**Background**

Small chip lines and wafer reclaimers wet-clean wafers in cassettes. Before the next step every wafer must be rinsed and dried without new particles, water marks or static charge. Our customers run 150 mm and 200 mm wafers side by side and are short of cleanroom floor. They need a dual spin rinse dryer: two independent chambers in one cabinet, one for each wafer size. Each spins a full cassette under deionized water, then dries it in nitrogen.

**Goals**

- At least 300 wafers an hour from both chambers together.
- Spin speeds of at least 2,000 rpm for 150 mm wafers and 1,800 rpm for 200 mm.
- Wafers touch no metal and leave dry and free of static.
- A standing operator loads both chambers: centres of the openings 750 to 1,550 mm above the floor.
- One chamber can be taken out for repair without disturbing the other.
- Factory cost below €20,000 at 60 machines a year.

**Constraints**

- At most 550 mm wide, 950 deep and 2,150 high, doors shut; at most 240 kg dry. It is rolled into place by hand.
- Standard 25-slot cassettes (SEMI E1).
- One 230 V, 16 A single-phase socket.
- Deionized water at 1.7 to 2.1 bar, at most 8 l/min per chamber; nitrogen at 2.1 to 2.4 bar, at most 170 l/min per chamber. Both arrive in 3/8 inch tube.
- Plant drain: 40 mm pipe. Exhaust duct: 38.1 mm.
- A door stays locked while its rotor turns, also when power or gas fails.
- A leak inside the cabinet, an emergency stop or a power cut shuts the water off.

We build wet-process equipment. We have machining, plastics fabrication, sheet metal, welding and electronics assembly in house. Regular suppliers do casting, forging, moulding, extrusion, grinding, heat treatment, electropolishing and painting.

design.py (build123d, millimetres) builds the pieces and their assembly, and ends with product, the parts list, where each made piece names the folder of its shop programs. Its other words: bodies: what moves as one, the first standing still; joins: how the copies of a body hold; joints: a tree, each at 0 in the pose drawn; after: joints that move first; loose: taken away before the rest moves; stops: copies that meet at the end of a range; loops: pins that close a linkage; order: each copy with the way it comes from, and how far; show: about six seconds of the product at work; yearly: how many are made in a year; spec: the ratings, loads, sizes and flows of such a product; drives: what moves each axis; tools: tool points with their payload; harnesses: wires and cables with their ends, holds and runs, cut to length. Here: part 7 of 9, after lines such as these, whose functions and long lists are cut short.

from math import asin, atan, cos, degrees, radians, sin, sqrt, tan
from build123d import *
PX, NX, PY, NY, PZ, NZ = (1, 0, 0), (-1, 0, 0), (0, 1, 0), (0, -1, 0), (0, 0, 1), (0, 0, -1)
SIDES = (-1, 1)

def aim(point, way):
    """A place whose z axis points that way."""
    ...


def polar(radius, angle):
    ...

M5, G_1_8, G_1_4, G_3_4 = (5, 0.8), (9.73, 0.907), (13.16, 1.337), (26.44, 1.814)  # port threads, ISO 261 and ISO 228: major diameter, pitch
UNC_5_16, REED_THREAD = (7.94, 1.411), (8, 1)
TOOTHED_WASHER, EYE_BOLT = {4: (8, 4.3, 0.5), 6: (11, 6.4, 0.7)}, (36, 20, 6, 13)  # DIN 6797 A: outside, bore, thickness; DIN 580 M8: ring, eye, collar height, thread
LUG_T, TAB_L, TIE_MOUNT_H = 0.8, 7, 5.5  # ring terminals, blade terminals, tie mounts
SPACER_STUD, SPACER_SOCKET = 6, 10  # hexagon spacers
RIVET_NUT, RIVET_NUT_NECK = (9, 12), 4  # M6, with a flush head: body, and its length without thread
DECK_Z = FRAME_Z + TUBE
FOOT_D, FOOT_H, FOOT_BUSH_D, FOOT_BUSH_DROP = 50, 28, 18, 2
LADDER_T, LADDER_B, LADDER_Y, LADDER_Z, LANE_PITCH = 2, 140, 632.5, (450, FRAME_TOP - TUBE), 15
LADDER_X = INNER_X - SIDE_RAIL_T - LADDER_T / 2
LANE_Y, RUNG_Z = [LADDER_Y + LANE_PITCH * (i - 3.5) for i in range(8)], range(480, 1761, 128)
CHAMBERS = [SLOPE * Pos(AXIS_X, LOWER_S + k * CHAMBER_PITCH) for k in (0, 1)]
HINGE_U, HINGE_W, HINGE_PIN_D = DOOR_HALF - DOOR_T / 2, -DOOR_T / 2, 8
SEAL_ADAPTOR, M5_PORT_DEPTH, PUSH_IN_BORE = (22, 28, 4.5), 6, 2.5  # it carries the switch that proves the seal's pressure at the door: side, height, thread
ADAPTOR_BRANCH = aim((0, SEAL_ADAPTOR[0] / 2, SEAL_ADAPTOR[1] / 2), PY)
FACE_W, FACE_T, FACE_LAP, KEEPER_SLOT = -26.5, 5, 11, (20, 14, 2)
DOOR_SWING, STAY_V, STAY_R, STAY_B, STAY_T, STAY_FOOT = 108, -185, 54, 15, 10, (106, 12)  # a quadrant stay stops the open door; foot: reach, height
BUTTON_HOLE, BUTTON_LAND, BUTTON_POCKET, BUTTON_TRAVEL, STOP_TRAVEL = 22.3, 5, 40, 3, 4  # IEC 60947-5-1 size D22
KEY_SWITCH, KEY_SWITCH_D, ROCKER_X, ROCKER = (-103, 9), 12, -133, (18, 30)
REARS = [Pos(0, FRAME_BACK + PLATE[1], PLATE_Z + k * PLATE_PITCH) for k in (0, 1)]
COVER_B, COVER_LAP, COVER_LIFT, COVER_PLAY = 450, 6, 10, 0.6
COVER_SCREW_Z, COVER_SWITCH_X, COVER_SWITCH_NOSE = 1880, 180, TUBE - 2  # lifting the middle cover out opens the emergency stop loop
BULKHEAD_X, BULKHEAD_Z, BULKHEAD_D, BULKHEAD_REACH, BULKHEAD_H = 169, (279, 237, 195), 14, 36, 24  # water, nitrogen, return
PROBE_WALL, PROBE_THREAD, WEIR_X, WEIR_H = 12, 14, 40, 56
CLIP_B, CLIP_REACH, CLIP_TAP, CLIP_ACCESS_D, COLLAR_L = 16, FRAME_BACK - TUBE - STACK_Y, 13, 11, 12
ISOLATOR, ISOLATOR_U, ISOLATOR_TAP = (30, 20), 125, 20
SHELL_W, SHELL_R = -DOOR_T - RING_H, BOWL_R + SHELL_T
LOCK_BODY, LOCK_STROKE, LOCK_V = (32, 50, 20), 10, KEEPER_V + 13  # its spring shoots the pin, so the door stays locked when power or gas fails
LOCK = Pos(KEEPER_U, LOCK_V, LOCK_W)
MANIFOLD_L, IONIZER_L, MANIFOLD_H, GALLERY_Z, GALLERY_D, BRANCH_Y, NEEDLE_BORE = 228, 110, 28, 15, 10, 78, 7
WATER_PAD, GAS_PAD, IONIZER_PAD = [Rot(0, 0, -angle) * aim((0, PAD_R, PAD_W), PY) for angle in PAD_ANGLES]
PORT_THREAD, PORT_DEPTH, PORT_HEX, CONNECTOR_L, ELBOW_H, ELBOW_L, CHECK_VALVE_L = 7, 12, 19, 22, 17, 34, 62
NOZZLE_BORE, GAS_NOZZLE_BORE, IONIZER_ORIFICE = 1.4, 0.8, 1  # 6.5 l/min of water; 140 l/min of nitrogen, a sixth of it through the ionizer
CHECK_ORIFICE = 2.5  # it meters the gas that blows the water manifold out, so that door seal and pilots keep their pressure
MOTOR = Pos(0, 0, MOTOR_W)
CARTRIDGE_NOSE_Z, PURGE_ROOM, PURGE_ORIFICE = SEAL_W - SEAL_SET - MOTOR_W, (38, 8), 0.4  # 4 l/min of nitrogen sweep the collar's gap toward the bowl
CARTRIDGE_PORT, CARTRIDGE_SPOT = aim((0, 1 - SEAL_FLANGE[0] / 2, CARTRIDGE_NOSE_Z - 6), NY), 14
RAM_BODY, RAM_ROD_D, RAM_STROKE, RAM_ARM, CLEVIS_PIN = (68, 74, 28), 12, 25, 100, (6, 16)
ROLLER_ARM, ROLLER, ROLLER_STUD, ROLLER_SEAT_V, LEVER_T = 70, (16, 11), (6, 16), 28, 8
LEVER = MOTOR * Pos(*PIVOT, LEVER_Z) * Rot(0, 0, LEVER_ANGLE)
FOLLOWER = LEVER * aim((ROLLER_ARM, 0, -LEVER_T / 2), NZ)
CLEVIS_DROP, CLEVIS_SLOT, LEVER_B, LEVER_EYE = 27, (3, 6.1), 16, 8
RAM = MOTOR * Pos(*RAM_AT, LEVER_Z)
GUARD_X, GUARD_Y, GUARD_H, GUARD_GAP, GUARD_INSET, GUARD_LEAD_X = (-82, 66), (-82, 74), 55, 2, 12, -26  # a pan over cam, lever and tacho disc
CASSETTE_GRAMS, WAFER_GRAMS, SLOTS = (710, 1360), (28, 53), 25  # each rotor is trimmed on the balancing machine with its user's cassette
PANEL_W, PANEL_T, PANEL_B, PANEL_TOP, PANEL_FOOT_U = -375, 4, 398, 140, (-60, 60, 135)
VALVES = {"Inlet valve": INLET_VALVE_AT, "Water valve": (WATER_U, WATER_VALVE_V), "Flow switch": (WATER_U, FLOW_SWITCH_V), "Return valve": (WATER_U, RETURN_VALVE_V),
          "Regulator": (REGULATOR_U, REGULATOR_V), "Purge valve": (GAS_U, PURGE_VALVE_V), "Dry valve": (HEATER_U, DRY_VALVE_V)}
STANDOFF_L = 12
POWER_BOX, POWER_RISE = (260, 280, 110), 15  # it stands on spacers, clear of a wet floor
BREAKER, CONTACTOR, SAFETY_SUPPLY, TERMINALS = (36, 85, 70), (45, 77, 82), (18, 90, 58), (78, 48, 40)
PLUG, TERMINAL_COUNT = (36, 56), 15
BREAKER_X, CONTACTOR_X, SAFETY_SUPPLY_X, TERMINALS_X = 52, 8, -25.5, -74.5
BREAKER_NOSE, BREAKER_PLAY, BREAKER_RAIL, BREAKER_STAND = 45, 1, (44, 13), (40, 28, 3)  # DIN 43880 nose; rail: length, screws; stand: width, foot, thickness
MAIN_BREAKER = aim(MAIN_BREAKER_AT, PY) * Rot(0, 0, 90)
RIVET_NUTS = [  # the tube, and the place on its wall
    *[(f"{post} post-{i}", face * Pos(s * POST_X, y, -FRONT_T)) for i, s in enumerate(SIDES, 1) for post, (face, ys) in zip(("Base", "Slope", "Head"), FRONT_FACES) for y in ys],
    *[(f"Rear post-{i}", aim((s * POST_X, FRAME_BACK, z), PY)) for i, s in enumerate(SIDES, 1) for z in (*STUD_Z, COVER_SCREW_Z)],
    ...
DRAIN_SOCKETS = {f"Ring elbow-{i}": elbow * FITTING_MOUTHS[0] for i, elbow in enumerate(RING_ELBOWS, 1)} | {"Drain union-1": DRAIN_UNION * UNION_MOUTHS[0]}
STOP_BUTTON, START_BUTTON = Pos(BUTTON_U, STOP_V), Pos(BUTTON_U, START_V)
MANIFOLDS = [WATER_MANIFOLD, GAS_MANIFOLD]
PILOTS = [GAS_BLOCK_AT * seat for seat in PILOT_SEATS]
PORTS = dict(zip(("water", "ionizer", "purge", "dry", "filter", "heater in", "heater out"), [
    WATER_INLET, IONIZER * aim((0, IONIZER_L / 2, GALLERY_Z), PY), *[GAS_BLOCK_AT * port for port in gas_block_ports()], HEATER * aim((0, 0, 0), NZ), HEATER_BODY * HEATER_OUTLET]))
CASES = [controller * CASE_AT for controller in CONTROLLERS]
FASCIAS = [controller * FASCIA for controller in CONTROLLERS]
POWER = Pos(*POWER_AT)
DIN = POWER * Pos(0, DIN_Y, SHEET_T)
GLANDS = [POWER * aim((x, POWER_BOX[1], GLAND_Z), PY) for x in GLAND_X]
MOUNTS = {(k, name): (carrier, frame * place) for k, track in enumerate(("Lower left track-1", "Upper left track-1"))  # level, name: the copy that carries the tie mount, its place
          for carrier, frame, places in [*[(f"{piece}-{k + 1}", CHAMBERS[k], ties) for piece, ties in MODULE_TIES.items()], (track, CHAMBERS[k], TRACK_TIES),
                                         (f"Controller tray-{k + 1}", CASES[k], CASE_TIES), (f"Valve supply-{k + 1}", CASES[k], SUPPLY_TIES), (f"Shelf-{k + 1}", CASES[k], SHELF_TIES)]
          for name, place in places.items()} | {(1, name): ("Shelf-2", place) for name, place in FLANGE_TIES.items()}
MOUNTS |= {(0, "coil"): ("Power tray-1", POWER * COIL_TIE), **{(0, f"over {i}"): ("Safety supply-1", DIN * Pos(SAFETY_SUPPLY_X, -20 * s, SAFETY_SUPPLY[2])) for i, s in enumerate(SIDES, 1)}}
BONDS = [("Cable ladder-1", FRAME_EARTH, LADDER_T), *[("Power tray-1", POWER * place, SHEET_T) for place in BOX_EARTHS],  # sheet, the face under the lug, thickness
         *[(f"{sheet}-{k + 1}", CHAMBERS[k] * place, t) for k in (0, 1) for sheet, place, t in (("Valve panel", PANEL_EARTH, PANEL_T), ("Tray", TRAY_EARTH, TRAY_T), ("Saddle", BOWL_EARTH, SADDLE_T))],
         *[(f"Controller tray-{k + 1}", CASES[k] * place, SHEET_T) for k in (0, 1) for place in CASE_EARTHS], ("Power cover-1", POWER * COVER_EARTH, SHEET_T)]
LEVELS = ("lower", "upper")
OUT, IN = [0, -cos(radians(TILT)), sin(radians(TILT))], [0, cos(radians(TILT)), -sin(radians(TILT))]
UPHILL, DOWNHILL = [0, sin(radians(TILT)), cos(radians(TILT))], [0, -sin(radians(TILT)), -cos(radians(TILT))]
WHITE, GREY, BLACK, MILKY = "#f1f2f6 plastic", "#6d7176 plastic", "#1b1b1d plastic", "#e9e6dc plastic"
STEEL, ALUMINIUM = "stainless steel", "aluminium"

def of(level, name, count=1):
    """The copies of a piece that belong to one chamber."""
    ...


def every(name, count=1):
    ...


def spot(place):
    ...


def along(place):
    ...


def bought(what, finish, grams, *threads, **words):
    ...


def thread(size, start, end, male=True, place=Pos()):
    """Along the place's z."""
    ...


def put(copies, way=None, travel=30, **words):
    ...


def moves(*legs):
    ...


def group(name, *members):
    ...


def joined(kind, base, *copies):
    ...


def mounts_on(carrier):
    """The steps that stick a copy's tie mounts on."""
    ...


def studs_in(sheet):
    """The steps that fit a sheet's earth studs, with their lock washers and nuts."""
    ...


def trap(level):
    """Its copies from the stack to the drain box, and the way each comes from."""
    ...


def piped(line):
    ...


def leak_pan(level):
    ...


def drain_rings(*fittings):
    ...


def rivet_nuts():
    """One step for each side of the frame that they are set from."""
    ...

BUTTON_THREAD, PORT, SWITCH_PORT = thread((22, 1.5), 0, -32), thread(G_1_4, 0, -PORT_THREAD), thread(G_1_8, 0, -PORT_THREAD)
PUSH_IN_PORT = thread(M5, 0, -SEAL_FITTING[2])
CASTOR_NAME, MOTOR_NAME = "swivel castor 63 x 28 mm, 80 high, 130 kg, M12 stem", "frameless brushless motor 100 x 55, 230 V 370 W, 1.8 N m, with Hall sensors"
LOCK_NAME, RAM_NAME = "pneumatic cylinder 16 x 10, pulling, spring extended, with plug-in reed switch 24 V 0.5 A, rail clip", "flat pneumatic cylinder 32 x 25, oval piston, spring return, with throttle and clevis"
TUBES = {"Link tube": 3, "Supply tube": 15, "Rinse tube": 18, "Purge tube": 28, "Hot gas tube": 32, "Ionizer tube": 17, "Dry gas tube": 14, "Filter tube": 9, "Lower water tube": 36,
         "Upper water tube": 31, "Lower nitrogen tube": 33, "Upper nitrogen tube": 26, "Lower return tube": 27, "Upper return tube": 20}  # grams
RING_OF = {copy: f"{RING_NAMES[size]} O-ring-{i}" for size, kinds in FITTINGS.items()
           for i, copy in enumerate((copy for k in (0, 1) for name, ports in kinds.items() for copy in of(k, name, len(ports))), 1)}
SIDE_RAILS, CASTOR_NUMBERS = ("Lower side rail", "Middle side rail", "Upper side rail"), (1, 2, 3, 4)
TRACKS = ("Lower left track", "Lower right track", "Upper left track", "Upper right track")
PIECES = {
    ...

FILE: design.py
    "Foot stem": bought("levelling foot 50 mm, M12 stem", STEEL, 90, thread((12, 1.75), FOOT_H + 8, DECK_Z - 2)),
    "Stop button": bought("push button 22 mm, red, 24 V 3 A", "#b9bcbf plastic", 25, BUTTON_THREAD),
    "Stop cap": bought("push button 22 mm, red, 24 V 3 A", "#a3151f plastic", 3),
    "Start button": bought("push button 22 mm, green, 24 V 3 A", "#b9bcbf plastic", 25, BUTTON_THREAD),
    "Start cap": bought("push button 22 mm, green, 24 V 3 A", "#16865c plastic", 3),
    "Power button": bought("push button 22 mm, white, lit, 24 V 3 A", "#9c9fa2 plastic", 25, BUTTON_THREAD),
    "Power cap": bought("push button 22 mm, white, lit, 24 V 3 A", "#cfd0c8 plastic", 3),
    "Emergency stop": bought("emergency stop button 22 mm, latching, twist release, 1 NC, 6 A", BLACK, 40, BUTTON_THREAD),
    "Emergency head": bought("emergency stop button 22 mm, latching, twist release, 1 NC, 6 A", "#d4211c plastic", 15),
    "Emergency disc": bought("emergency stop legend disc 60 mm", "#f0c419 plastic", 3),
    "Button nut": bought("ring nut M22x1.5", BLACK, 3, thread((22, 1.5), 0, 8, male=False)),
    "Resistivity probe": bought("resistivity cell 0.1/cm, titanium, G3/4, with lead", BLACK, 140, thread(G_3_4, 0, -PROBE_THREAD)),
    "Water bulkhead": bought("PFA bulkhead union for 3/8 in tube", MILKY, 22, thread((14, 1.5), 0, -BULKHEAD_REACH), material="PFA"),
    "Steel bulkhead": bought("stainless bulkhead union for 3/8 in tube", STEEL, 75, thread((14, 1.5), 0, -BULKHEAD_REACH), material="stainless steel 316"),
    "Dust plug": bought("dust plug 3/8 in", BLACK, 1, material="LDPE"),
    "Drain elbow": bought("PP socket-fusion elbow 40 mm", GREY, 55, material="PP"),
    "Ring elbow": bought("PP elbow 40 mm, fusion socket and push-fit socket", GREY, 55, material="PP"),
    "Drain tee": bought("PP socket-fusion tee 40 mm", GREY, 75, material="PP"),
    "Pan bend": bought("PP long-spigot bend 25 mm, 90 degrees, for welding", GREY, 11, material="PP"),
    "Duckbill": bought("silicone duckbill dry trap for a 21 mm bore", MILKY, 2, material="silicone"),
    "Drain union": bought("PP union 40 mm, fusion socket and push-fit socket", WHITE, 70, material="PP"),
    "Stack clip": bought("stainless pipe clip 40 mm with M6 boss", STEEL, 60, {"male": False, "d": 6, "pitch": 1, "from": [0, CLIP_REACH, 0], "to": [0, CLIP_REACH - CLIP_TAP, 0]}),
    "Door seal": bought("inflatable FKM seal, closed profile 9 x 7.5, endless, 292 inside, with stem, 3 bar", MILKY, 46, material="rubber FKM"),
    **{name: bought("stainless push-in fitting M5 for 4 mm hose", STEEL, 6, PUSH_IN_PORT) for name in ("Seal fitting", "Cartridge fitting")},
    "Purge restrictor": bought(f"stainless push-in fitting M5 for 4 mm hose, with {PURGE_ORIFICE} mm orifice", STEEL, 7, PUSH_IN_PORT),
    "Seal adaptor": bought("stainless banjo adaptor G1/8, stud and socket, with M5 side port", STEEL, 80, thread(G_1_8, 0, -SEAL_ADAPTOR[2]),
                           thread(G_1_8, SEAL_ADAPTOR[1], SEAL_ADAPTOR[1] - PORT_THREAD - 2, male=False), thread(M5, 0, -M5_PORT_DEPTH, male=False, place=ADAPTOR_BRANCH)),
    "Seal switch": bought("pressure switch 0.3 to 2 bar, closing at 1.4, G1/8, 24 V", STEEL, 45, SWITCH_PORT),

    "Balance switch": bought("sealed limit switch with adjustable plunger, 1 NC, pretravel 0.3, overtravel 2, 24 V 1 A, with M8 plug", BLACK, 14),
    "Snubber": bought("rubber buffer ring 20 x 10 on a steel sleeve for M6", "black rubber", 6),
    "Eye bolt": bought("stainless lifting eye bolt DIN 580 M8, 140 kg", STEEL, 55, thread((8, 1.25), 0, -EYE_BOLT[3])),
    **{name: bought(f"stainless toothed lock washer DIN 6797 A for M{d}", STEEL, grams) for name, d, grams in (("Bonding washer", 4, 0.1), ("Earth washer", 6, 0.3))},
    "Lock cylinder": bought(LOCK_NAME, ALUMINIUM, 70),
    "Lock pin": bought(LOCK_NAME, STEEL, 11),
    "Lock switch": bought(LOCK_NAME, BLACK, 4),
    "Door switch": bought("reed interlock switch M8 with plug, 24 V 0.5 A", STEEL, 15, thread(REED_THREAD, 0, -FACE_T - 4)),
    "Cover switch": bought("reed interlock switch M8 with plug, long, 24 V 0.5 A", STEEL, 20, thread(REED_THREAD, 0, -COVER_SWITCH_NOSE)),
    "Leak switch": bought("drip pan float switch, opens at 6 mm, reed contact 24 V 0.5 A, with sealed M8 plug and ribbed 8 mm peg", BLACK, 12),
    "Isolator": bought("vibration isolator 30 x 20, M8 stud and socket", BLACK, 50, thread((8, 1.25), ISOLATOR[1], ISOLATOR[1] + 14), thread((8, 1.25), 0, 8, male=False)),
    "Nozzle": bought("PVDF cone nozzle 80 degrees, G1/8, 1.2 l/min at 2 bar", MILKY, 2, thread(G_1_8, 0, PORT_THREAD), material="PVDF"),
    "Gas nozzle": bought(f"PVDF gas nozzle {GAS_NOZZLE_BORE} mm, G1/8", MILKY, 2, thread(G_1_8, 0, PORT_THREAD), material="PVDF"),
    "Port plug": bought("PVDF plug G1/4", MILKY, 4, PORT, material="PVDF"),
    "Check valve": bought(f"PFA swivel elbow check valve G1/4 for 3/8 in tube, with {CHECK_ORIFICE} mm orifice", MILKY, 35, PORT, material="PFA"),
    "Port elbow": bought(f"PFA swivel elbow G1/4 for 3/8 in tube, with {IONIZER_ORIFICE} mm orifice", MILKY, 20, PORT, material="PFA"),
    "Connector": bought("PFA connector G1/4 for 3/8 in tube", MILKY, 11, PORT, material="PFA"),
    "Emitter": bought("ionizer emitter needle 5 kV, G1/4", "white plastic", 12, PORT),
    "Heater blanket": bought("silicone heater blanket 152 x 197, 230 V 290 W, with 4.8 tabs", "#b5482e plastic", 70),
    "Blanket thermostat": bought("disc thermostat 230 V 10 A (control 60 C, cut-out 85 C)", BLACK, 6),
    "Lower drain hose": bought("TPE hose 1-5/8 x 1-1/4 in", "#c9d2d4 plastic", 290, material="TPE"),
    "Upper drain hose": bought("TPE hose 1-5/8 x 1-1/4 in", "#c9d2d4 plastic", 220, material="TPE"),
    "Hose clamp": bought("stainless worm hose clip 32-50", STEEL, 20),
    "Seal cartridge": bought("magnetic-fluid shaft seal cartridge for a 36 mm sleeve, with purge port", STEEL, 700, thread(M5, 0, -M5_PORT_DEPTH, male=False, place=CARTRIDGE_PORT)),
    "Motor stator": bought(MOTOR_NAME, "#7a4a2a paint", 2100),
    "Motor magnets": bought(MOTOR_NAME, "blackened steel", 460),
    "Motor socket": bought("M17 panel socket with square flange, 9 poles, 630 V 7 A", STEEL, 30),
    "Wave spring": bought("bearing preload wave washer 51.5 x 42, 3.5 free, 150 N", "blackened steel", 4),
    "Cam key": bought("parallel key DIN 6885 A 6x6x18", STEEL, 5),
    "Tacho sensor": bought("slotted optical switch ITR9608-F, 5 V, gap 5", BLACK, 1),
    "Follower stud": bought("cam follower bearing KR16", STEEL, 8, thread((6, 1), -ROLLER_STUD[1] / 2, -ROLLER_STUD[1])),
    "Follower roller": bought("cam follower bearing KR16", STEEL, 11),
    "Positioner cylinder": bought(RAM_NAME, ALUMINIUM, 290),
    "Positioner rod": bought(RAM_NAME, STEEL, 100),
    **{name: bought(f"hexagon spacer M4 x {length}, stud and socket, stainless", STEEL, grams, thread((4, 0.7), 0, -SPACER_STUD), thread((4, 0.7), length, length - SPACER_SOCKET, male=False))
       for name, length, grams in (("Guard post", GUARD_H, 17), ("Power box spacer", POWER_RISE, 5))},
    "Cassette": bought("PFA cassette for 25 wafers of 150 mm", "#a4a6a8 plastic", CASSETTE_GRAMS[0], material="PFA", prop=True),
    "Wafer": bought("silicon wafer 150 mm", "#3a3d46 paint", WAFER_GRAMS[0], prop=True),
    **{name: bought("PTFE air-operated diaphragm valve 1/4 in, normally closed, pilot 2 bar", MILKY, 130, material="PTFE") for name in ("Inlet valve", "Water valve")},
    "Return check": bought("PFA in-line check valve for 3/8 in tube", MILKY, 28, material="PFA"),
    "Flow switch": bought("PTFE flow switch 2 l/min, reed contact 24 V", MILKY, 100, material="PTFE"),
    "Return valve": bought("PTFE needle valve 1/4 in", MILKY, 105, material="PTFE"),
    "Regulator": bought("stainless pressure regulator 0 to 4 bar, with gauge", STEEL, 420, material="stainless steel 316"),
    "Purge valve": bought("solenoid valve 2/2, 1/4 in, 24 V 6 W", "#30343a plastic", 210),
    "Dry valve": bought("solenoid valve 2/2 with idle bleed, 1/4 in, 24 V 6 W", "#30343a plastic", 210),
    "Water tee": bought("PFA union tee for 3/8 in tube", MILKY, 30, material="PFA"),
    "Filter": bought("in-line gas filter 0.05 um, PTFE membrane", "white plastic", 90),
    "Final filter": bought("point-of-use gas filter 0.05 um, PTFE membrane in PFA, 150 l/min, 150 C, G1/4 to 3/8 in tube", MILKY, 55, PORT, material="PFA"),
    "Pilot valve": bought("solenoid pilot valve 3/2 without manual override, for a sub-base, 24 V 1 W", BLACK, 35),
    "Pressure switch": bought("pressure switch 0.3 to 2 bar, G1/8, 24 V", STEEL, 45, SWITCH_PORT),
    "Heater cartridge": bought("cartridge heater 10 x 100, 230 V 375 W, with Pt1000 sensor", STEEL, 50),
    "Heater cut-out": bought("thermal cut-out 120 C, 230 V 10 A, M4 stud", BLACK, 7, thread((4, 0.7), 0, -4)),
    "Canister clip": bought("stainless pipe clip 38 mm with M6 stud", STEEL, 40, thread((6, 1), 0, -PANEL_T - 8)),
    **{name: bought("PFA tubing 3/8 x 1/4 in", MILKY, grams, material="PFA", flexible=True) for name, grams in TUBES.items()},
    "Keypad": bought("membrane keypad with display filter, 5 V", "#150f10 plastic", 14),
    "Key switch": bought("key switch 12 mm, 2 positions, 24 V 1 A", BLACK, 14, thread((12, 1), 0, -26)),
    "Program key": bought("key switch 12 mm, 2 positions, 24 V 1 A", "chrome", 10),
    "Key switch nut": bought("panel nut M12x1", STEEL, 1, thread((12, 1), 0, 3, male=False)),
    "Holder nut": bought("panel nut M12x1", STEEL, 1, thread((12, 1), 0, 3, male=False)),
    "Interlock gland": bought("cable gland M16x1.5 with reducing seal for 3 to 6 mm", BLACK, 8, thread((16, 1.5), 0, -8)),
    "Gland nut": bought("gland lock nut M16x1.5", BLACK, 2, thread((16, 1.5), 0, 5, male=False)),
    "Rocker breaker": bought("snap-in rocker switch with circuit breaker, 2 poles, 230 V 10 A", BLACK, 28),
    "Rocker": bought("snap-in rocker switch with circuit breaker, 2 poles, 230 V 10 A", "#4a1214 plastic", 3),
    "Standoff": {"bought": f"STANDOFF M3x{STANDOFF_L}"},
    "Logic supply": bought("power supply 230 V to 5 V, 15 W, encapsulated, with screw terminals", BLACK, 90),
    "Fuse holder": bought("panel fuse holder 5 x 20 with slow fuse, 250 V (motor 7 A, heaters 8 A)", BLACK, 10, thread((12, 1), 0, -10)),
    "Mains inlet": bought("Mega-Fit 2x2 panel socket, 600 V 20 A", BLACK, 9, material="nylon"),
    "Load socket": bought("Mini-Fit 2x3 panel socket, 600 V 9 A", "white plastic", 5, material="nylon"),
    "Heater socket": bought("Mini-Fit 2x2 panel socket, 600 V 9 A", "white plastic", 4, material="nylon"),
    "Control socket": bought("Micro-Fit 2x12 panel socket", BLACK, 7, material="nylon"),
    "Tacho socket": bought("Micro-Fit 2x3 panel socket", BLACK, 2, material="nylon"),
    "Snap bush": bought("nylon snap bushing for a 12 mm hole", BLACK, 1, material="nylon"),
    "Hose grommet": bought("rubber grommet for a 12 mm hole in 4 mm sheet, gripping 4 mm", "black rubber", 1, material="rubber EPDM"),
    "Motor drive": bought("brushless motor drive 230 V 400 W with brake resistor", ALUMINIUM, 900),
    "Valve supply": bought("power supply 230 V to 24 V, 30 W, encapsulated, with screw terminals", BLACK, 130),
    "Heater relay": bought("solid-state relay 230 V 10 A", BLACK, 90),
    "Ionizer supply": bought("ionizer high-voltage supply 24 V 5 W to 5 kV", BLACK, 260),
    "Tie mount": bought("self-adhesive cable tie mount 19 x 19", "white plastic", 1),
    "Rivet nut": bought("rivet nut M6, stainless, flush head, grip 0.5 to 3", STEEL, 3, thread((6, 1), -RIVET_NUT_NECK, -RIVET_NUT[1], male=False)),
    "Mains plug": bought("moulded mains plug CEE 7/7, 230 V 16 A", "white plastic", 45),
    "DIN rail": bought("DIN rail 35 x 7.5", "zinc steel", 90),
    "Breaker rail": bought(f"DIN rail 35 x 7.5, {BREAKER_RAIL[0]} long", "zinc steel", 16),
    "Leakage breaker": bought("circuit breaker and isolator with 30 mA residual-current trip (RCBO, type F), 2 poles, 230 V 16 A, rail clip", "#d8d8d4 plastic", 240),
    "Breaker": bought("circuit breaker, 2 poles, 230 V 2 A, rail clip", "#d8d8d4 plastic", 220),
    "Contactor": bought("contactor 230 V 25 A, coil 24 V with built-in suppressor diode, with holding contact, rail clip", "#8b8f94 plastic", 480),
    "Safety supply": bought("power supply 230 V to 24 V, 15 W, rail clip", "#4c5560 plastic", 80),
    "Terminal row": bought("15 terminal blocks 2.5 mm2 with bridges and end stops, rail clip", "#9a9da0 plastic", 120),
}
FRAME_TUBES = [f"{name}-{i}" for name in ("Bottom rail", "Base post", "Slope post", "Head post", "Rear post", "Top rail") for i in (1, 2)]
GLAND_COPIES = [*every("Gland", 3), "Control gland-1", "Interlock gland-1"]
RAIL_UNITS = ["Breaker-1", "Contactor-1", "Safety supply-1", "Terminal row-1"]
DRAIN_FOOT = {"Drain pipe-1": NZ, "Drain elbow-7": NZ, "Drain nipple-7": PY, "Drain union-1": PY}  # the way each comes from
DRAIN_LINES = [["Drain tee-1", *DRAIN_FOOT], ["Drain tee-1", *trap(0)], ["Drain tee-1", "Stack pipe-1", "Stack collar-1"], ["Ring elbow-3", *trap(1)]]
DRAIN_ENDS = [*every("Outlet spigot", 2), "Stack pipe-1"]  # the pipe in each ring elbow


def cabinet_joins():
    joins = []
    for i in (1, 2):  # TIG welds
        side_rails, tracks = [f"{name}-{i}" for name in SIDE_RAILS], [f"{name}-1" for name in TRACKS[i - 1::2]]
        joins += joined("weld", f"Bottom rail-{i}", *every("Floor rail", 2), "Foot rail-1", f"Base post-{i}", f"Rear post-{i}", f"Castor plate-{i}", f"Castor plate-{i + 2}")
        joins += joined("weld", f"Slope post-{i}", f"Base post-{i}", f"Head post-{i}", *side_rails, *tracks)
        joins += joined("weld", f"Rear post-{i}", *side_rails, *tracks, f"Top rail-{i}", "Foot rail-1", "Cross rail-3", "Clip rail-1")
        joins += joined("weld", f"Head post-{i}", f"Top rail-{i}", "Cross rail-2")
        joins += joined("weld", f"Cable ladder-{i}", *side_rails, f"Top rail-{i}")
        joins += [["Cross rail-1", f"Base post-{i}", "weld"], [f"Foot bush-{i}", "Foot rail-1", "weld"]]
    joins += [[f"Foot bush-{i + 2}", f"Castor plate-{i}", "weld"] for i in CASTOR_NUMBERS]
    joins += [[f"Tray stud-{i}", f"{track}-1", "weld"] for i, track in enumerate(TRACKS, 1)]
    joins += [[f"Rivet nut-{i}", tube, "crimp"] for i, (tube, _) in enumerate(RIVET_NUTS, 1)]
    joins += joined("weld", "Outlet rail-1", "Lower left track-1", "Lower right track-1")
    joins += [[a, b, "weld"] for line in DRAIN_LINES for a, b in zip(line, line[1:])]  # socket fusion
    joins += [[f"Drain O-ring-{i}", copy, "press"] for i, pair in enumerate(zip(DRAIN_SOCKETS, DRAIN_ENDS), 1) for copy in pair]  # squeezed rings
    joins += [[ring, fitting, "press"] for fitting, ring in RING_OF.items()]  # each ring is stretched over its stud
    joins += joined("clamp", "DIN rail-1", *RAIL_UNITS) + joined("clamp", "Breaker rail-1", "Leakage breaker-1")
    return joins + [["Exhaust socket-1", "Upper cover-1", "weld"], ["Stack clip-1", "Stack pipe-1", "clamp"], ["Stack clip-2", "Trap pipe-2", "clamp"], ["Earth stud-1", "Power tray-1", "press"],
                    ["Middle cover-1", "Service plate-1", "rests"], ["Magnet cap-3", "Middle cover-1", "weld"], ["Mains plug-1", "Floor panel-1", "rests"],
                    *joined("press", "Floor panel-1", *every("Floor insert", 4)),  # the inserts are melted in
                    *joined("press", "Power tray-1", *of(2, "Cover nut", 4), *every("DIN rail nut", 2)), *[[f"Bonding stud-{i}", bond[0], "press"] for i, bond in enumerate(BONDS, 1)],
                    *[[f"Tie mount-{i}", mount[0], "glue"] for i, mount in enumerate(MOUNTS.values(), 1)], *joined("rests", "Cassette-1", *every("Wafer", SLOTS))]


def chamber(k):
    """Bodies, joins, joints, drives and assembly steps of one chamber, its service plate and its controller."""
    level, frame, fascia = LEVELS[k], CHAMBERS[k], FASCIAS[k]

    def a(name):
        return f"{name}-{k + 1}"

    def some(name, count):
        return of(k, name, count)

    def own(name, count=1):
        return every(f"{level.title()} {name}", count)

    def named(name):
        return f"{level} {name}"

    def joint(name, kind, place, way, on="frame", **words):
        return {"name": named(name), "type": kind, "on": on, "moves": named(name), "at": spot(place), "axis": list(way), **words}

    (plate,), (hoop,), (ring,), (hose,), (spout,) = map(own, ("rotor plate", "rotor hoop", "rotor ring", "drain hose", "tray spout"))
    guides, rod_screws, cassette_stops, pin_rings = own("guide", 4), some("Rod screw", 2) + some("Ring screw", 2), some("Cassette stop", 4), some("Pin O-ring", 2)
    rods, retainers, sleeves = (own(name, 2) for name in ("rotor rod", "retaining rod", "rod sleeve"))
    feeds = own("water tube") + own("nitrogen tube") + own("return tube")
    pads, gaskets, manifolds, plugs, clamps = (some(name, 2) for name in ("Manifold pad", "Manifold gasket", "Manifold", "Port plug", "Hose clamp"))
    connector, links, clips, bulkheads = dict(zip(PORTS, some("Connector", len(PORTS))), gas=a("Final filter")), some("Link tube", 7), some("Canister clip", 3), [a("Water bulkhead"), *some("Steel bulkhead", 2)]
    nozzles, manifold_screws, standoffs, board_screws = (some("Nozzle", 8), some("Gas nozzle", 8)), some("Manifold screw", 16), some("Standoff", 12), some("Board screw", 12)
    radial = [along(frame * pad) for pad in (WATER_PAD, GAS_PAD)]
    box_walls = [a(name) for name in ("Box side", "Probe wall", "Box floor", "Box top")]
    sockets, case_nut, bushes = [a(f"{name} socket") for name in ("Control", "Tacho", "Heater")], some("Case nut", 6), some("Snap bush", 3) + some("Hose grommet", 2)
    tube_ends = {links[0]: (a("Water valve"), a("Flow switch")), links[1]: (a("Flow switch"), a("Water tee")), links[2]: (a("Return valve"), a("Water tee")),
                 links[3]: (connector["purge"], a("Purge valve")), links[4]: (connector["filter"], a("Filter")), links[5]: (connector["heater in"], a("Dry valve")),
                 a("Rinse tube"): (a("Water valve"), connector["water"]), a("Purge tube"): (a("Purge valve"), a("Check valve")),
                 a("Hot gas tube"): (connector["heater out"], connector["gas"]), a("Ionizer tube"): (a("Port elbow"), connector["ionizer"]),
                 a("Dry gas tube"): (connector["dry"], a("Dry valve")), a("Filter tube"): (a("Regulator"), a("Filter")),
                 a("Supply tube"): (a("Inlet valve"), a("Water tee")), links[6]: (bulkheads[2], a("Return check")),
                 feeds[0]: (bulkheads[0], a("Inlet valve")), feeds[1]: (bulkheads[1], a("Regulator")), feeds[2]: (a("Return check"), a("Return valve"))}

    bodies = {
        "door": [*map(a, ("Door", "Handle", "Window", "Door seal", "Window O-ring", "Gas way plug", "Keeper", "Door magnet", "Magnet cap", "Upper hinge pin", "Door stay", "Stay pin")),
                 *pin_rings, *some("Stay screw", 2), *some("Handle screw", 2), *some("Window screw", 6), *some("Keeper screw", 2)],
        "rotor": [*map(a, ("Motor shaft", "Motor magnets", "Shaft spacer", "Front bearing inner ring", "Rear bearing inner ring", "Cam", "Cam key", "Cam set screw", "Tacho disc",
                           "Rotor hub", "Drive pin", "Rotor bolt", "Bolt O-ring")), *some("Disc screw", 2), *cassette_stops, plate, hoop, ring, *guides, *rods, *retainers, *sleeves, *rod_screws],
        "lock": [a("Lock pin")],
        "positioner": [a("Positioner rod"), a("Clevis pin")], "lever": [a("Lever"), a("Follower stud"), a("Follower nut")], "roller": [a("Follower roller")],
        "start": [a("Start cap")], "stop": [a("Stop cap")], "key": [a("Program key")], "rocker": [a("Rocker")]}

    joins = [
        *joined("weld", a("Bowl shell"), a("Bowl ring"), a("Drain channel"), a("Bowl back"), a("Saddle"), *pads, a("Ionizer pad")),  # TIG
        *joined("weld", a("Bowl back"), a("Drain channel"), a("Drain stub"), *some("Bowl lug", 4)),
        *joined("weld", a("Bowl ring"), a("Face plate"), a("Channel cap")), *joined("weld", a("Drain channel"), a("Channel cap")), *joined("weld", a("Heater body"), a("Heater well")),
        *joined("weld", a("Tray"), a("Tray dam"), spout), *joined("weld", a("Tray dam"), spout),
        *joined("weld", a("Pan bend"), a("Trap pipe"), a("Leak pan")), *joined("press", a("Pan bend"), a("Duckbill")), *joined("press", a("Leak pan"), a("Leak switch")),
        *joined("weld", plate, a("Rotor hub"), *guides, *rods, *cassette_stops), *joined("weld", hoop, *guides, *rods), *joined("weld", ring, *guides, *rods),
        *joined("weld", a("Service plate"), *box_walls, a("Inlet spigot"), a("Outlet spigot")), *joined("weld", a("Door"), a("Gas way plug"), a("Magnet cap")),  # hot gas
        *joined("weld", a("Box face"), *box_walls, a("Weir")), *joined("weld", a("Box floor"), *box_walls[:2], a("Weir")), *joined("weld", a("Box top"), *box_walls[:2], a("Vent pipe")),
        *joined("press", a("Rotor hub"), a("Drive pin")), *joined("press", a("Tray"), *some("Tray nut", 3)), *joined("press", a("Shelf"), *some("Unit nut", 6)),
        *joined("press", a("Motor shaft"), a("Shaft spacer"), a("Front bearing inner ring"), a("Rear bearing inner ring")),
        *[[sleeve, rod, "press"] for sleeve, rod in zip(sleeves, retainers)],
        *joined("press", a("Door"), a("Upper hinge pin")), *joined("press", a("Door stay"), a("Stay pin")), *joined("press", a("Positioner rod"), a("Clevis pin")),
        *joined("press", a("Controller tray"), *standoffs, *case_nut, *some("Cover nut", 4), *some("Case stud", 4)),
        *[[plug, union, "press"] for plug, union in zip(some("Dust plug", 2), bulkheads[1:])],  # pushed in by hand for transport, and pulled out for use
        *joined("glue", a("Motor shaft"), a("Motor magnets")), *joined("glue", a("Motor housing"), a("Motor stator")),
        *joined("press", a("Window"), a("Door seal")), *joined("press", a("Bowl back"), a("Rear seal")),  # stretched on and pushed in by hand
        *joined("glue", a("Heater blanket"), a("Bowl shell"), *some("Blanket thermostat", 2)), *joined("glue", a("Keypad"), a("Bezel"), a("Overlay")),
        *joined("snap", a("Socket bracket"), *sockets), *joined("snap", a("Controller tray"), a("Mains inlet"), a("Load socket")), *joined("snap", a("Valve panel"), *bushes),  # the grommets are buttoned in
        *joined("snap", a("Bezel"), a("Rocker breaker")), *joined("solder", a("Tacho board"), a("Tacho sensor")), *joined("clamp", a("Lock cylinder"), a("Lock switch")),
        *joined("clamp", hose, *clamps), *joined("press", hose, a("Drain stub"), a("Inlet spigot")),  # the hose is pushed on, and its clips hold it
        *[[tube, end, "crimp"] for tube, ends in tube_ends.items() for end in ends]]  # compression ferrules under union nuts

    joints = [
        joint("rotor", "hinge", frame * MOTOR, OUT),
        joint("door", "hinge", frame * Pos(HINGE_U, 0, HINGE_W), UPHILL, range=[0, DOOR_SWING], holds_by="hand", after={named("lock"): LOCK_STROKE}),
        joint("lock", "slide", frame * LOCK, UPHILL, range=[0, LOCK_STROKE]),
        joint("positioner", "slide", frame * RAM, DOWNHILL, range=[0, RAM_STROKE]),
        joint("lever", "hinge", frame * LEVER, IN),
        joint("roller", "hinge", frame * FOLLOWER, IN, on=named("lever")),
        joint("start", "slide", frame * START_BUTTON, IN, range=[0, BUTTON_TRAVEL]),
        joint("stop", "slide", frame * STOP_BUTTON, IN, range=[0, BUTTON_TRAVEL]),
        joint("key", "hinge", fascia * Pos(*KEY_SWITCH), PY, range=[0, 90]),
        joint("rocker", "hinge", fascia * Pos(ROCKER_X, 0), PX, range=[0, 20])]
    stops = [{"joint": named("door"), "at": 0, "between": [a("Door"), a("Bowl ring")]},
             {"joint": named("door"), "at": DOOR_SWING, "between": [a("Stay pin"), a("Face plate")]},
             {"joint": named("positioner"), "at": RAM_STROKE, "between": [a("Follower roller"), a("Cam")]}]
    loops = [{"between": [named("lever"), named("positioner")], "type": "slot", "at": spot(frame * RAM * Pos(0, -CLEVIS_DROP)), "axis": IN, "along": list((frame * LEVER).x_axis.direction)}]
    # The cylinders work on nitrogen at 2.2 bar, less their return springs. The motors give 370 W at top speed: 2,800 rpm, or 2,000 with the 200 mm rotor.
    drives = [{"joint": named("rotor"), "by": [a("Motor stator"), a("Motor magnets")], "rated": (1.26, 1.76)[k], "peak": 5.4, "speed": (2800, 2000)[k] * 6, "brake": False},
              {"joint": named("lock"), "by": [a("Lock cylinder"), a("Lock pin")], "rated": 24, "peak": 30, "speed": 75, "brake": False},
              {"joint": named("positioner"), "by": [a("Positioner cylinder"), a("Positioner rod")], "rated": 147, "peak": 162, "speed": 25, "brake": False}]
    wetted = [*map(a, ("Bowl ring", "Bowl shell", "Bowl back", "Drain channel", "Window", "Door seal", "Rear seal", "Shaft spacer", "Rotor hub", "Rotor bolt")),
              *manifolds, *gaskets, plate, hoop, ring, *guides, *rods, *retainers, *sleeves, *rod_screws, *cassette_stops]
    flows = [{"of": medium, "bar": bar, "bore": 6, "in": spot(REARS[k] * Pos(BULKHEAD_X, 10, z)), "out": spot(frame * manifold * Pos(0, 0, GALLERY_Z))}
             for medium, bar, z, manifold in zip(("water", "nitrogen"), (2.1, 2.4), BULKHEAD_Z, MANIFOLDS)]

    load = [] if k else [group("cassette", put("Cassette-1"), put(every("Wafer", SLOTS), UPHILL, 130)), put("@cassette", OUT, 280)]
    module = [
        group(named("bowl"), put(a("Bowl shell")), put(a("Drain channel"), DOWNHILL), put(a("Channel cap"), OUT), put(a("Bowl ring"), OUT), put(a("Face plate"), OUT),
              *[put(pad, way) for pad, way in zip(pads, radial)], put(a("Ionizer pad"), UPHILL), put(a("Saddle"), DOWNHILL, 110), put(a("Bowl back"), IN),
              put([a("Drain stub"), *some("Bowl lug", 4)], IN)),
        *[group(named(f"manifold {i + 1}"), put(manifolds[i]), put(nozzles[i], -Vector(radial[i])), put(plugs[i], OUT), put(connector[line], IN))
          for i, line in enumerate(("water", "gas"))],
        group(named("shaft"), put(a("Motor shaft")), put(a("Motor magnets"), IN, 120), put([a("Front bearing inner ring"), a("Front bearing outer ring")], OUT, 70), put(a("Shaft spacer"), OUT, 50)),
        group(named("lever"), put(a("Positioner cylinder")), put(a("Positioner rod"), DOWNHILL, 80), put(a("Lever"), DOWNHILL), put(a("Clevis pin"), IN),
              put([a("Follower stud"), a("Follower roller")], IN), put(a("Follower nut"), OUT)),
        group(named("tachometer"), put(a("Tacho block")), put(a("Tacho board"), UPHILL), put([a("Tacho sensor"), *some("Tacho board screw", 2)], UPHILL)),
        group(named("drive"), put(a("Motor housing")), put(a("Motor stator"), IN, 90), put(a("Motor socket"), UPHILL), put(some("Socket screw", 4), UPHILL), put("@" + named("shaft"), OUT, 160),
              put(a("Seal cartridge"), OUT, 50), put(some("Cartridge screw", 3), OUT), put(a("Cartridge fitting"), DOWNHILL),
              put(a("Motor cap"), IN, 60), put([a("Rear bearing inner ring"), a("Rear bearing outer ring")], IN, 60),
              put(a("Wave spring"), IN, 50), put(a("Positioner plate"), IN, 50), put(some("Motor cap screw", 4), IN, 35),
              put(a("Lever pivot"), IN), put(a("Pivot nut"), OUT), put("@" + named("lever"), IN, 40), put(some("Positioner screw", 2), IN, 35), put(a("Lever clip"), DOWNHILL, 12),
              put(a("Cam key"), DOWNHILL, 10), put(a("Cam"), IN, 35), put(a("Cam set screw"), DOWNHILL, 10), put(a("Tacho disc"), IN), put(some("Disc screw", 2), IN),
              put("@" + named("tachometer"), DOWNHILL), put(some("Tacho block screw", 2) + some("Guard post", 4), IN), *mounts_on(a("Positioner plate"))),
        *[group(rod.lower(), put(rod), put(sleeve, OUT, 220)) for rod, sleeve in zip(retainers, sleeves)],
        group(named("rotor"), put(plate), put(a("Rotor hub"), IN), put(guides + rods + cassette_stops, OUT), put(hoop, OUT, 130), put(ring, OUT),
              *[put("@" + rod.lower(), path=moves((DOWNHILL, 40), (OUT, 230))) for rod in retainers], put(rod_screws[:2], IN), put(rod_screws[2:], OUT), put(a("Drive pin"), IN)),
        group(named("bolt"), put(a("Rotor bolt")), put(a("Bolt O-ring"), OUT, 10)),
        group(named("hinge"), put(a("Lower hinge block")), put(a("Lower hinge pin"), UPHILL, 50), put(a("Jam nut"), DOWNHILL)),
        group(named("gas pin"), put(a("Upper hinge pin")), put(pin_rings[0], DOWNHILL, 10), put(pin_rings[1], UPHILL, 10)),
        group(named("stay"), put(a("Door stay")), put(a("Stay pin"), UPHILL)),
        group(named("window"), put(a("Window")), put(a("Door seal"), OUT)),
        group(named("door"), put(a("Door")), put(a("Gas way plug"), PX), put(a("Door magnet"), IN), put([a("Magnet cap"), a("Window O-ring"), a("Keeper")], IN), put(some("Keeper screw", 2), IN),
              put(a("Handle"), NX), put(some("Handle screw", 2), NX), put("@" + named("window"), IN), put(some("Window screw", 6), OUT), put("@" + named("gas pin"), UPHILL),
              put(a("Upper hinge block"), UPHILL), put(a("Block O-ring"), IN, 10), put("@" + named("hinge"), DOWNHILL)),
        group(named("water line"), put(a("Water valve")), *[put(copy, DOWNHILL) for copy in (links[0], a("Flow switch"), links[1], a("Water tee"), links[2], a("Return valve"))]),
        group(named("gas line"), put(a("Gas block")), put(a("Pressure switch"), IN), put(a("Purge restrictor"), PX), put(connector["dry"], DOWNHILL),
              *[put(some(f"Pilot {name}", each * len(PILOTS)), IN) for name, each in (("O-ring", 1), ("valve", 1), ("screw", 2))],
              *[put(copy, UPHILL) for copy in (connector["purge"], links[3], a("Purge valve"))], *[put(copy, PX, 80) for copy in (connector["filter"], links[4], a("Filter"), clips[2])]),
        group(named("heater"), put(a("Heater body")), put(a("Heater well"), UPHILL, 160), put(a("Heater cartridge"), UPHILL, 130), put(a("Well screw"), IN), put(clips[:2], DOWNHILL, 120),
              put([a("Heater cut-out"), connector["heater out"]], IN), *[put(copy, DOWNHILL) for copy in (connector["heater in"], links[5], a("Dry valve"))]),
        group(named("valves"), put(a("Valve panel")), *studs_in(a("Valve panel")), *mounts_on(a("Valve panel")), put(bushes, IN),
              put(a("Ionizer supply"), OUT), put(some("Ionizer supply screw", 2), OUT), *[put("@" + named(name), IN) for name in ("water line", "gas line", "heater")], put([a("Regulator"), a("Inlet valve")], IN),
              put(some("Valve screw", 2 * len(VALVES)), IN, 12), put(some("Gas block screw", 2) + some("Clip nut", 3), OUT)),
        group(named("chamber"), put("@" + named("bowl")), *studs_in(a("Saddle")), *mounts_on(a("Saddle")), *mounts_on(a("Face plate")), *mounts_on(a("Bowl back")), put(a("Heater blanket"), NX), put(some("Blanket thermostat", 2), NX),
              *[put(copies, radial[i], 40) for i in (0, 1) for copies in (gaskets[i], "@" + named(f"manifold {i + 1}"), manifold_screws[6 * i:6 * i + 6], a(("Check valve", "Port elbow")[i]))],
              put(a("Ionizer gasket"), UPHILL), put(a("Ionizer body"), UPHILL), put(manifold_screws[12:] + some("Emitter", 2), UPHILL, 40), put(connector["ionizer"], IN),
              put(a("Door switch"), IN, 24), put(a("Motor mount"), IN), put(some("Mount screw", 4), IN, 35), put(a("Eye bolt"), UPHILL), put(some("Snubber", 2), OUT), put(some("Snubber screw", 2), OUT),
              put(some("Isolator", 4), DOWNHILL), put(some("Isolator nut", 2), UPHILL, 15)),
        group(named("drain hose"), put(hose), put(clamps[0], OUT)),
        group(named("module"), put(a("Tray")), put(spout, UPHILL), put(a("Tray dam"), UPHILL), put(some("Tray nut", 3), DOWNHILL), *studs_in(a("Tray")), *mounts_on(a("Tray")),
              put("@" + named("valves"), UPHILL), put(some("Valve panel screw", 3), UPHILL, 12),
              put("@" + named("chamber"), UPHILL, 400), put(some("Isolator screw", 4), DOWNHILL), put(a("Socket bracket"), UPHILL), put(some("Bracket screw", 2), UPHILL), put(sockets, IN),
              put(a("Rear seal"), IN, 150), put("@" + named("drive"), IN, 200),
              *[put(screw, path=moves((IN, 70), (Vector(way) + Vector(UPHILL), 20), (UPHILL, 300))) for screw, way in zip(some("Motor screw", 4), (PX, NX, NX, PX))],
              *[put(a(name), in_place="threaded") for name in ("Supply tube", "Dry gas tube", "Filter tube", "Ionizer tube", "Hot gas tube", "Rinse tube", "Purge tube")],
              put("@" + named("rotor"), OUT, 320), put("@" + named("bolt"), OUT, 60), *load,
              put("@" + named("door"), OUT, 50), put(some("Hinge screw", 4), OUT), put("@" + named("stay"), path=moves((IN, 13), (PX, 170))), put(some("Stay screw", 2), path=moves((IN, 30), (DOWNHILL, 25), (PX, 170))),
              put([a("Lock cylinder"), a("Lock pin"), a("Lock switch")], UPHILL, 130), put(some("Lock screw", 2), IN, 24),
              put(a("Balance switch"), IN), put(some("Balance screw", 2), IN),
              put(a("Seal adaptor"), IN), put(a("Seal switch"), IN), put(a("Seal fitting"), DOWNHILL, 15),
              put(a("Positioner guard"), IN, 60), put(some("Guard screw", 4), IN), put("@" + named("drain hose"), IN, 400), put(clamps[1], PY)),
        put("@" + named("module"), OUT, 800), *[put(bolt, path=moves((UPHILL, 40), (way, 100))) for bolt, way in zip(some("Tray bolt", 2), (NX, PX))]]

    service = [
        group(named("drain box"), put(a("Box face")), *[put(wall, NY, 80) for wall in (a("Weir"), *box_walls)], put(a("Vent pipe"), PZ)),
        group(named("service plate"), put(a("Service plate")), put([a("Inlet spigot"), a("Outlet spigot")], NY), put("@" + named("drain box"), PY),
              put(a("Resistivity probe"), NX, 75), put(bulkheads, PY, 40), put(some("Bulkhead nut", 3), NY), put(some("Dust plug", 2), PY), put(links[6], NY), put(a("Return check"), NY)),
        put("@" + named("service plate"), PY, 100), put(some("Plate washer", 2), PY), put(some("Plate nut", 2), PY),
        *[put(tube, in_place="threaded") for tube in feeds]]

    controller = [
        group(named("controller"), put(a("Controller tray")), put(standoffs[:4], NY, 15), put(standoffs[4:] + some("Case stud", 4) + some("Cover nut", 4), NZ, 15),
              put(case_nut[:2], PY), put(case_nut[2:], PZ), *studs_in(a("Controller tray")), *mounts_on(a("Controller tray")), put(a("Display board"), PY, 25), put(board_screws[:4], PY, 10),
              put([a("Logic board"), a("Relay board")], path=[[0, 0, 4], [0, -25, 0], [0, 0, 60]]), put([a("Logic supply"), a("Valve supply")], PZ, 70), put(board_screws[4:] + some("Stud nut", 4), PZ, 70),
              *mounts_on(a("Valve supply")), put([*some("Fuse holder", 2), a("Mains inlet"), a("Load socket")], PY, 40), put(some("Holder nut", 2), NY, 40), put(a("Bezel"), NY), put(some("Bezel screw", 2), NY),
              put(a("Keypad"), NY), put(a("Overlay"), NY), put([a("Key switch"), a("Program key")], NY, 35), put(a("Key switch nut"), PY), put([a("Rocker breaker"), a("Rocker")], NY, 45),
              put(a("Controller cover"), PZ, 70), put(some("Controller cover screw", 4), PZ)),
        group(named("shelf"), put(a("Shelf")), put(some("Unit nut", 6), NZ), put("@" + named("controller"), PZ), put(some("Controller screw", 4), NZ),
              put([a("Motor drive"), *some("Heater relay", 2)], PZ), put(some("Unit screw", 6), PZ)),
        put("@" + named("shelf"), NY, 540), put(some("Shelf washer", 4), NZ, 18), put(some("Shelf screw", 4)[:2], PX, 20), put(some("Shelf screw", 4)[2:], NX, 20), *mounts_on(a("Shelf"))]

    front = [
        group(named("front"), put(own("chamber panel")), put([a("Stop button"), a("Stop cap")], OUT, 50), put([a("Start button"), a("Start cap")], OUT, 50), put(some("Button nut", 2), IN, 45)),
        put("@" + named("front"), OUT, 60)]
    return {"bodies": {named(name): copies for name, copies in bodies.items()}, "joins": joins, "joints": joints, "stops": stops, "loops": loops, "drives": drives,
            "wetted": wetted, "flows": flows, "module": module, "service": service, "controller": controller, "front": front}


LOWER, UPPER = chamber(0), chamber(1)

# The screws of motors, positioners, isolators, snubbers, balance switches, door stays and retaining rods, and the rear studs, are set with thread locker. The rotor bolt's O-ring brakes it.
ORDER = [
    put(every("Bottom rail", 2)), put([*every("Floor rail", 2), "Foot rail-1"], PZ), put(every("Castor plate", 4), NZ), put(every("Foot bush", 6), NZ),
    put(every("Base post", 2) + every("Rear post", 2), PZ), put(every("Slope post", 2), PZ), put(every("Head post", 2), PZ),
    put([copy for name in (*SIDE_RAILS, "Top rail") for copy in every(name, 2)], PX),
    put("Cable ladder-1", path=[[40, 0, 0], [0, 220, 0]]), *studs_in("Cable ladder-1"), put("Cable ladder-2", path=[[-40, 0, 0], [0, 220, 0]]),
    put([*every("Cross rail", 3), "Clip rail-1"], PY), put([f"{name}-1" for name in TRACKS], UPHILL), put(every("Tray stud", 4), UPHILL), put("Outlet rail-1", NZ), *rivet_nuts(),
    *[put([f"Castor stem-{i}", f"Castor fork-{i}", f"Castor wheel-{i}"], NZ) for i in CASTOR_NUMBERS],
    *[step for i in (1, 2) for step in (group(f"foot {i}", put([f"Levelling foot-{i}", f"Foot stem-{i}"]), put(f"Foot nut-{i}", PZ, 40)), put(f"@foot {i}", NZ))],
    put(every("Rear stud", 6), PY), *mounts_on("Lower left track-1"), *mounts_on("Upper left track-1"), put("Floor panel-1", PZ), put(every("Floor screw", 6) + every("Floor insert", 4), PZ),
    group("main breaker", put("Breaker stand-1"), put("Breaker rail-1", PY), put(of(0, "Stand screw", 2), PY), put("Leakage breaker-1", PZ, 50)),
    group("power box", put("Power tray-1"), put(["Earth stud-1", *of(2, "Cover nut", 4), *every("DIN rail nut", 2)], NZ), put("Earth washer-1", PZ), put("Earth nut-1", PZ),
          *studs_in("Power tray-1"), *mounts_on("Power tray-1"), put("@main breaker", path=moves((NY, 55), (PZ, 120))), put(of(1, "Stand screw", 2), NZ),
          put("DIN rail-1", PZ), put(every("DIN rail screw", 2), PZ), put(RAIL_UNITS, PX, 250), *mounts_on("Safety supply-1"),
          put(GLAND_COPIES, PY), put(every("Gland nut", 5), NY, 12)),
    put(every("Power box spacer", 4), PZ), put("@power box", PZ), put(every("Power box screw", 4), PZ, 120), put("Mains plug-1", PZ),
    group("upper trap", put("Ring elbow-3"), *piped(trap(1))[:-1], put("Stack clip-2", PZ, 70), piped(trap(1))[-1], *leak_pan(1), *drain_rings("Ring elbow-2", "Ring elbow-3")),

    put("@upper trap", path=[[0, -27, 0], [0, 0, -115], [0, 165, 0]]), put("Stack screw-2", PY),
    group("stack", put("Drain tee-1"), *piped(DRAIN_FOOT | trap(0) | {"Stack pipe-1": PZ}), put("Stack clip-1", PZ, 520), put("Stack collar-1", PZ, 520),
          *leak_pan(0), *drain_rings("Ring elbow-1", "Drain union-1")),
    put("@stack", path=[[0, 0, -22], [0, 140, 0]]), put("Stack screw-1", path=[[0, -40, 0], [0, 0, -60], [-60, 0, 0], [0, 240, 0]]),
    *LOWER["module"], *UPPER["module"], *UPPER["controller"], *LOWER["controller"],
    put("Cover switch-1", path=[[0, -30, 0], [0, 0, -40], [0, 120, 0]]), group("middle cover", put("Middle cover-1"), put("Cover magnet-1", NY), put("Magnet cap-3", NY)),
    group("power cover", put("Power cover-1"), *studs_in("Power cover-1")),
    *LOWER["service"], put("@middle cover", path=[[0, 0, COVER_LAP + 2], [0, 30, 0]]), *UPPER["service"], put("@power cover", PZ, 120), put(every("Power cover screw", 4), PZ),
    group("upper cover", put("Upper cover-1"), put("Exhaust socket-1", PY)), put("@upper cover", path=[[0, 0, COVER_LAP + 2], [0, 30, 0]]), put(every("Cover screw", 2), PY),
    group("control panel", put("Control panel-1"), put(["Power button-1", "Power cap-1"], NY, 50), put("Emergency disc-1", NY), put(["Emergency stop-1", "Emergency head-1"], NY, 50),
          put(of(2, "Button nut", 2), PY, 45)),
    put("Base panel-1", NY), put("@control panel", NY, 60), *LOWER["front"], *UPPER["front"],
    *[put(of(panel, name, 4), way, 45) for panel, way in enumerate((NY, OUT, OUT, NY)) for name in ("Panel washer", "Panel screw")],
    put("Top panel-1", PZ), put(every("Top screw", 4), PZ),
    put("Left side panel-1", NX), put(of(0, "Side screw", 6), NX), put("Right side panel-1", PX), put(of(1, "Side screw", 6), PX)]



CORD_COIL = [(20, 590, 142), (-60, 630, 126), (-75, 700, 126), (-5, 738, 128), (55, 690, 126), (20, 640, 135), (-35, 680, 140), (10, 690, 185), (65, 660, 245), (35, 650, 262),
             (0, 690, 205), (30, 730, 145), (110, 725, 128), (168, 660, 128)]
SERVICE_LOOP = [(70, -5.5), (52, -5.5), (45, 0), (52, 5.5), (68, 5), (86, 2)]  # round the stator's end ring, so that the socket lifts 50 off the motor: angle, z
COLOURS = ("white", "brown", "green", "yellow", "grey", "pink", "blue", "red", "black", "violet", "orange")
MAINS_CORES = (("L", "brown"), ("N", "blue"), ("PE", "green-yellow"))
HEATER_CORES = (("GAS_L", "brown", 1.7), ("BOWL_L", "black", 1.3), ("N", "blue", 3), ("PE", "green-yellow", 0))
COVER_PINS, SAFETY_PINS = ("SAFE_24V", "COVER_ON"), ("COVER_ON", "ARMED", "COIL", "SAFE_0V")  # terminals 10 to 15; 11 and 12 are bridged
MOTOR_CORES = (("U", "brown", 2.4), ("V", "black", 2.4), ("W", "grey", 2.4), ("PE", "green-yellow", 0), ("HALL_VCC", "red 0.25 mm2", 0.03), ("HALL_GND", "blue 0.25 mm2", 0.03),
               ("HALL_A", "white 0.25 mm2", 0.01), ("HALL_B", "orange 0.25 mm2", 0.01), ("HALL_C", "violet 0.25 mm2", 0.01))
CABINET = Pos()


def wire_end(copy, by, place, **words):
    """The wires leave along the place's z, and its pins run along x."""
    return {"on": copy, "by": by, "at": spot(place), "out": along(place), "row": list(place.x_axis.direction), **words}


def board_end(copy, ref, **words):
    return {"board": copy, "ref": ref, **words}


def socket_back(sheet, socket, by, place, size):
    """Where the wires leave a panel socket; their contacts are snapped in after threading."""
    return wire_end(sheet, by, place * aim((0, 0, -size[2]), NZ), drawn=socket, fitted_in_place=True)


def earth_ring(sheet, way, index=0, **words):
    """Under the nut of one of the sheet's studs; way is in the stud's own coordinates."""
    stud, place = [(i, place) for i, (on, place, _) in enumerate(BONDS, 1) if on == sheet][index]
    return wire_end(f"Bonding stud-{stud}", "ring M4", place * aim((0, 0, 0), way), row=along(place), **words)


def rail_end(copy, size, x, side, pitch):
    """Ferrules in the front (-1) or the rear (1) of a unit on the rail; the pins run from right to left."""
    return wire_end(copy, "ferrule", DIN * aim((x, side * size[1] / 2, 0.45 * size[2]), (0, side, 0)), row=list(NX), pitch=pitch)


def main_breaker(side):
    """Ferrules in the leakage breaker's right (-1) or left (1) end."""
    return wire_end("Leakage breaker-1", "ferrule", POWER * MAIN_BREAKER * aim((0, side * BREAKER[1] / 2, 0.45 * BREAKER[2]), (0, side, 0)), pitch=BREAKER[0] / 2)


def terminals(first, count, side):
    pitch = TERMINALS[0] / TERMINAL_COUNT
    return rail_end("Terminal row-1", TERMINALS, TERMINALS_X + TERMINALS[0] / 2 - pitch * (first - 1 + count / 2), side, pitch)


def loose(place, **words):
    return {"at": spot(place), "along": along(place), **words}


def gland(number):
    """The hold in a gland of the power box, and the end of the jacket inside."""
    place = GLANDS[number - 1]
    return loose(place * Pos(0, 0, 15), by=GLAND_COPIES[number - 1]), loose(place * aim((0, 0, -25), NZ), by="strip")


def ties(k, d, *names):
    """Ties round a bundle d across, on the mounts of these names."""
    return {name: {"tie": f"Tie mount-{i}", "at": spot(place * Pos(0, 0, TIE_MOUNT_H + d / 2)), "along": list(place.y_axis.direction)}
            for i, ((level, name), (_, place)) in enumerate(MOUNTS.items(), 1) if level == k and name in names}


def taped(k, d, angle, w):
    """Foil tape holds a bundle along the outside of the bowl."""
    return loose(CHAMBERS[k] * Pos(*polar(SHELL_R + d / 2, angle), w), by="tape", on=f"Bowl shell-{k + 1}")


def ladder(side, lane, d, first, last):
    """A cable's ties in one lane, from its foot on the first rung to its top on the last, and the run through them."""
    heights = RUNG_Z[first:last + 1]
    names = ["foot", *[f"rung {i}" for i in range(first + 1, last)], "top"]
    holds = {name: {"tie": f"Cable ladder-{SIDES.index(side) + 1}", "at": [side * (LADDER_X - (LADDER_T + d) / 2), LANE_Y[lane], z], "along": list(PZ)} for name, z in zip(names, heights)}
    return holds, [item for name in names for item in (RUNG_Z.step, name)][1:]


def over_edge(k, side, lane, *points):
    """From a lane up past a shelf's edge, and on through points in the controller's coordinates."""
    return [(side * (LADDER_X - 6), LANE_Y[lane], CASES[k].position.Z), *run(CASES[k], *points)]


def run(frame, *way):
    """Ends, holds, free lengths, and the points in this frame where the fitter leads it."""
    return [spot(frame * Pos(*item)) if isinstance(item, tuple) else item for item in way]


def sleeved(way):
    return {"via": way, "cover": "sleeve"}


def cable(kind, d, start, end, cores, end_pins=None):
    """Pin to pin, unless the end's pins are given; cores: net, colour, amps."""
    return {"kind": kind, "d": d, "from": start, "to": end, "cores": [[net, str(pin), str(end_pins[pin - 1] if end_pins else pin), *rest] for pin, (net, *rest) in enumerate(cores, 1)]}


def coloured(nets, amps):
    return [(net, COLOURS[i % len(COLOURS)], amps) for i, net in enumerate(nets)]


def mains(amps, count=3):
    return [(net, colour, amps * (net != "PE")) for net, colour in MAINS_CORES[:count]]


def wires(start, end, size, cores):
    return [[net, f"{start}.{pin}", f"{end}.{pin}", colour if "mm2" in colour else f"{size} {colour}", amps] for pin, (net, colour, amps) in enumerate(cores, 1)]


def harness(name, after, ends, holds, runs, **conductors):
    return {"name": name.capitalize(), "after": after, "ends": ends, "holds": holds, "runs": runs, **conductors}
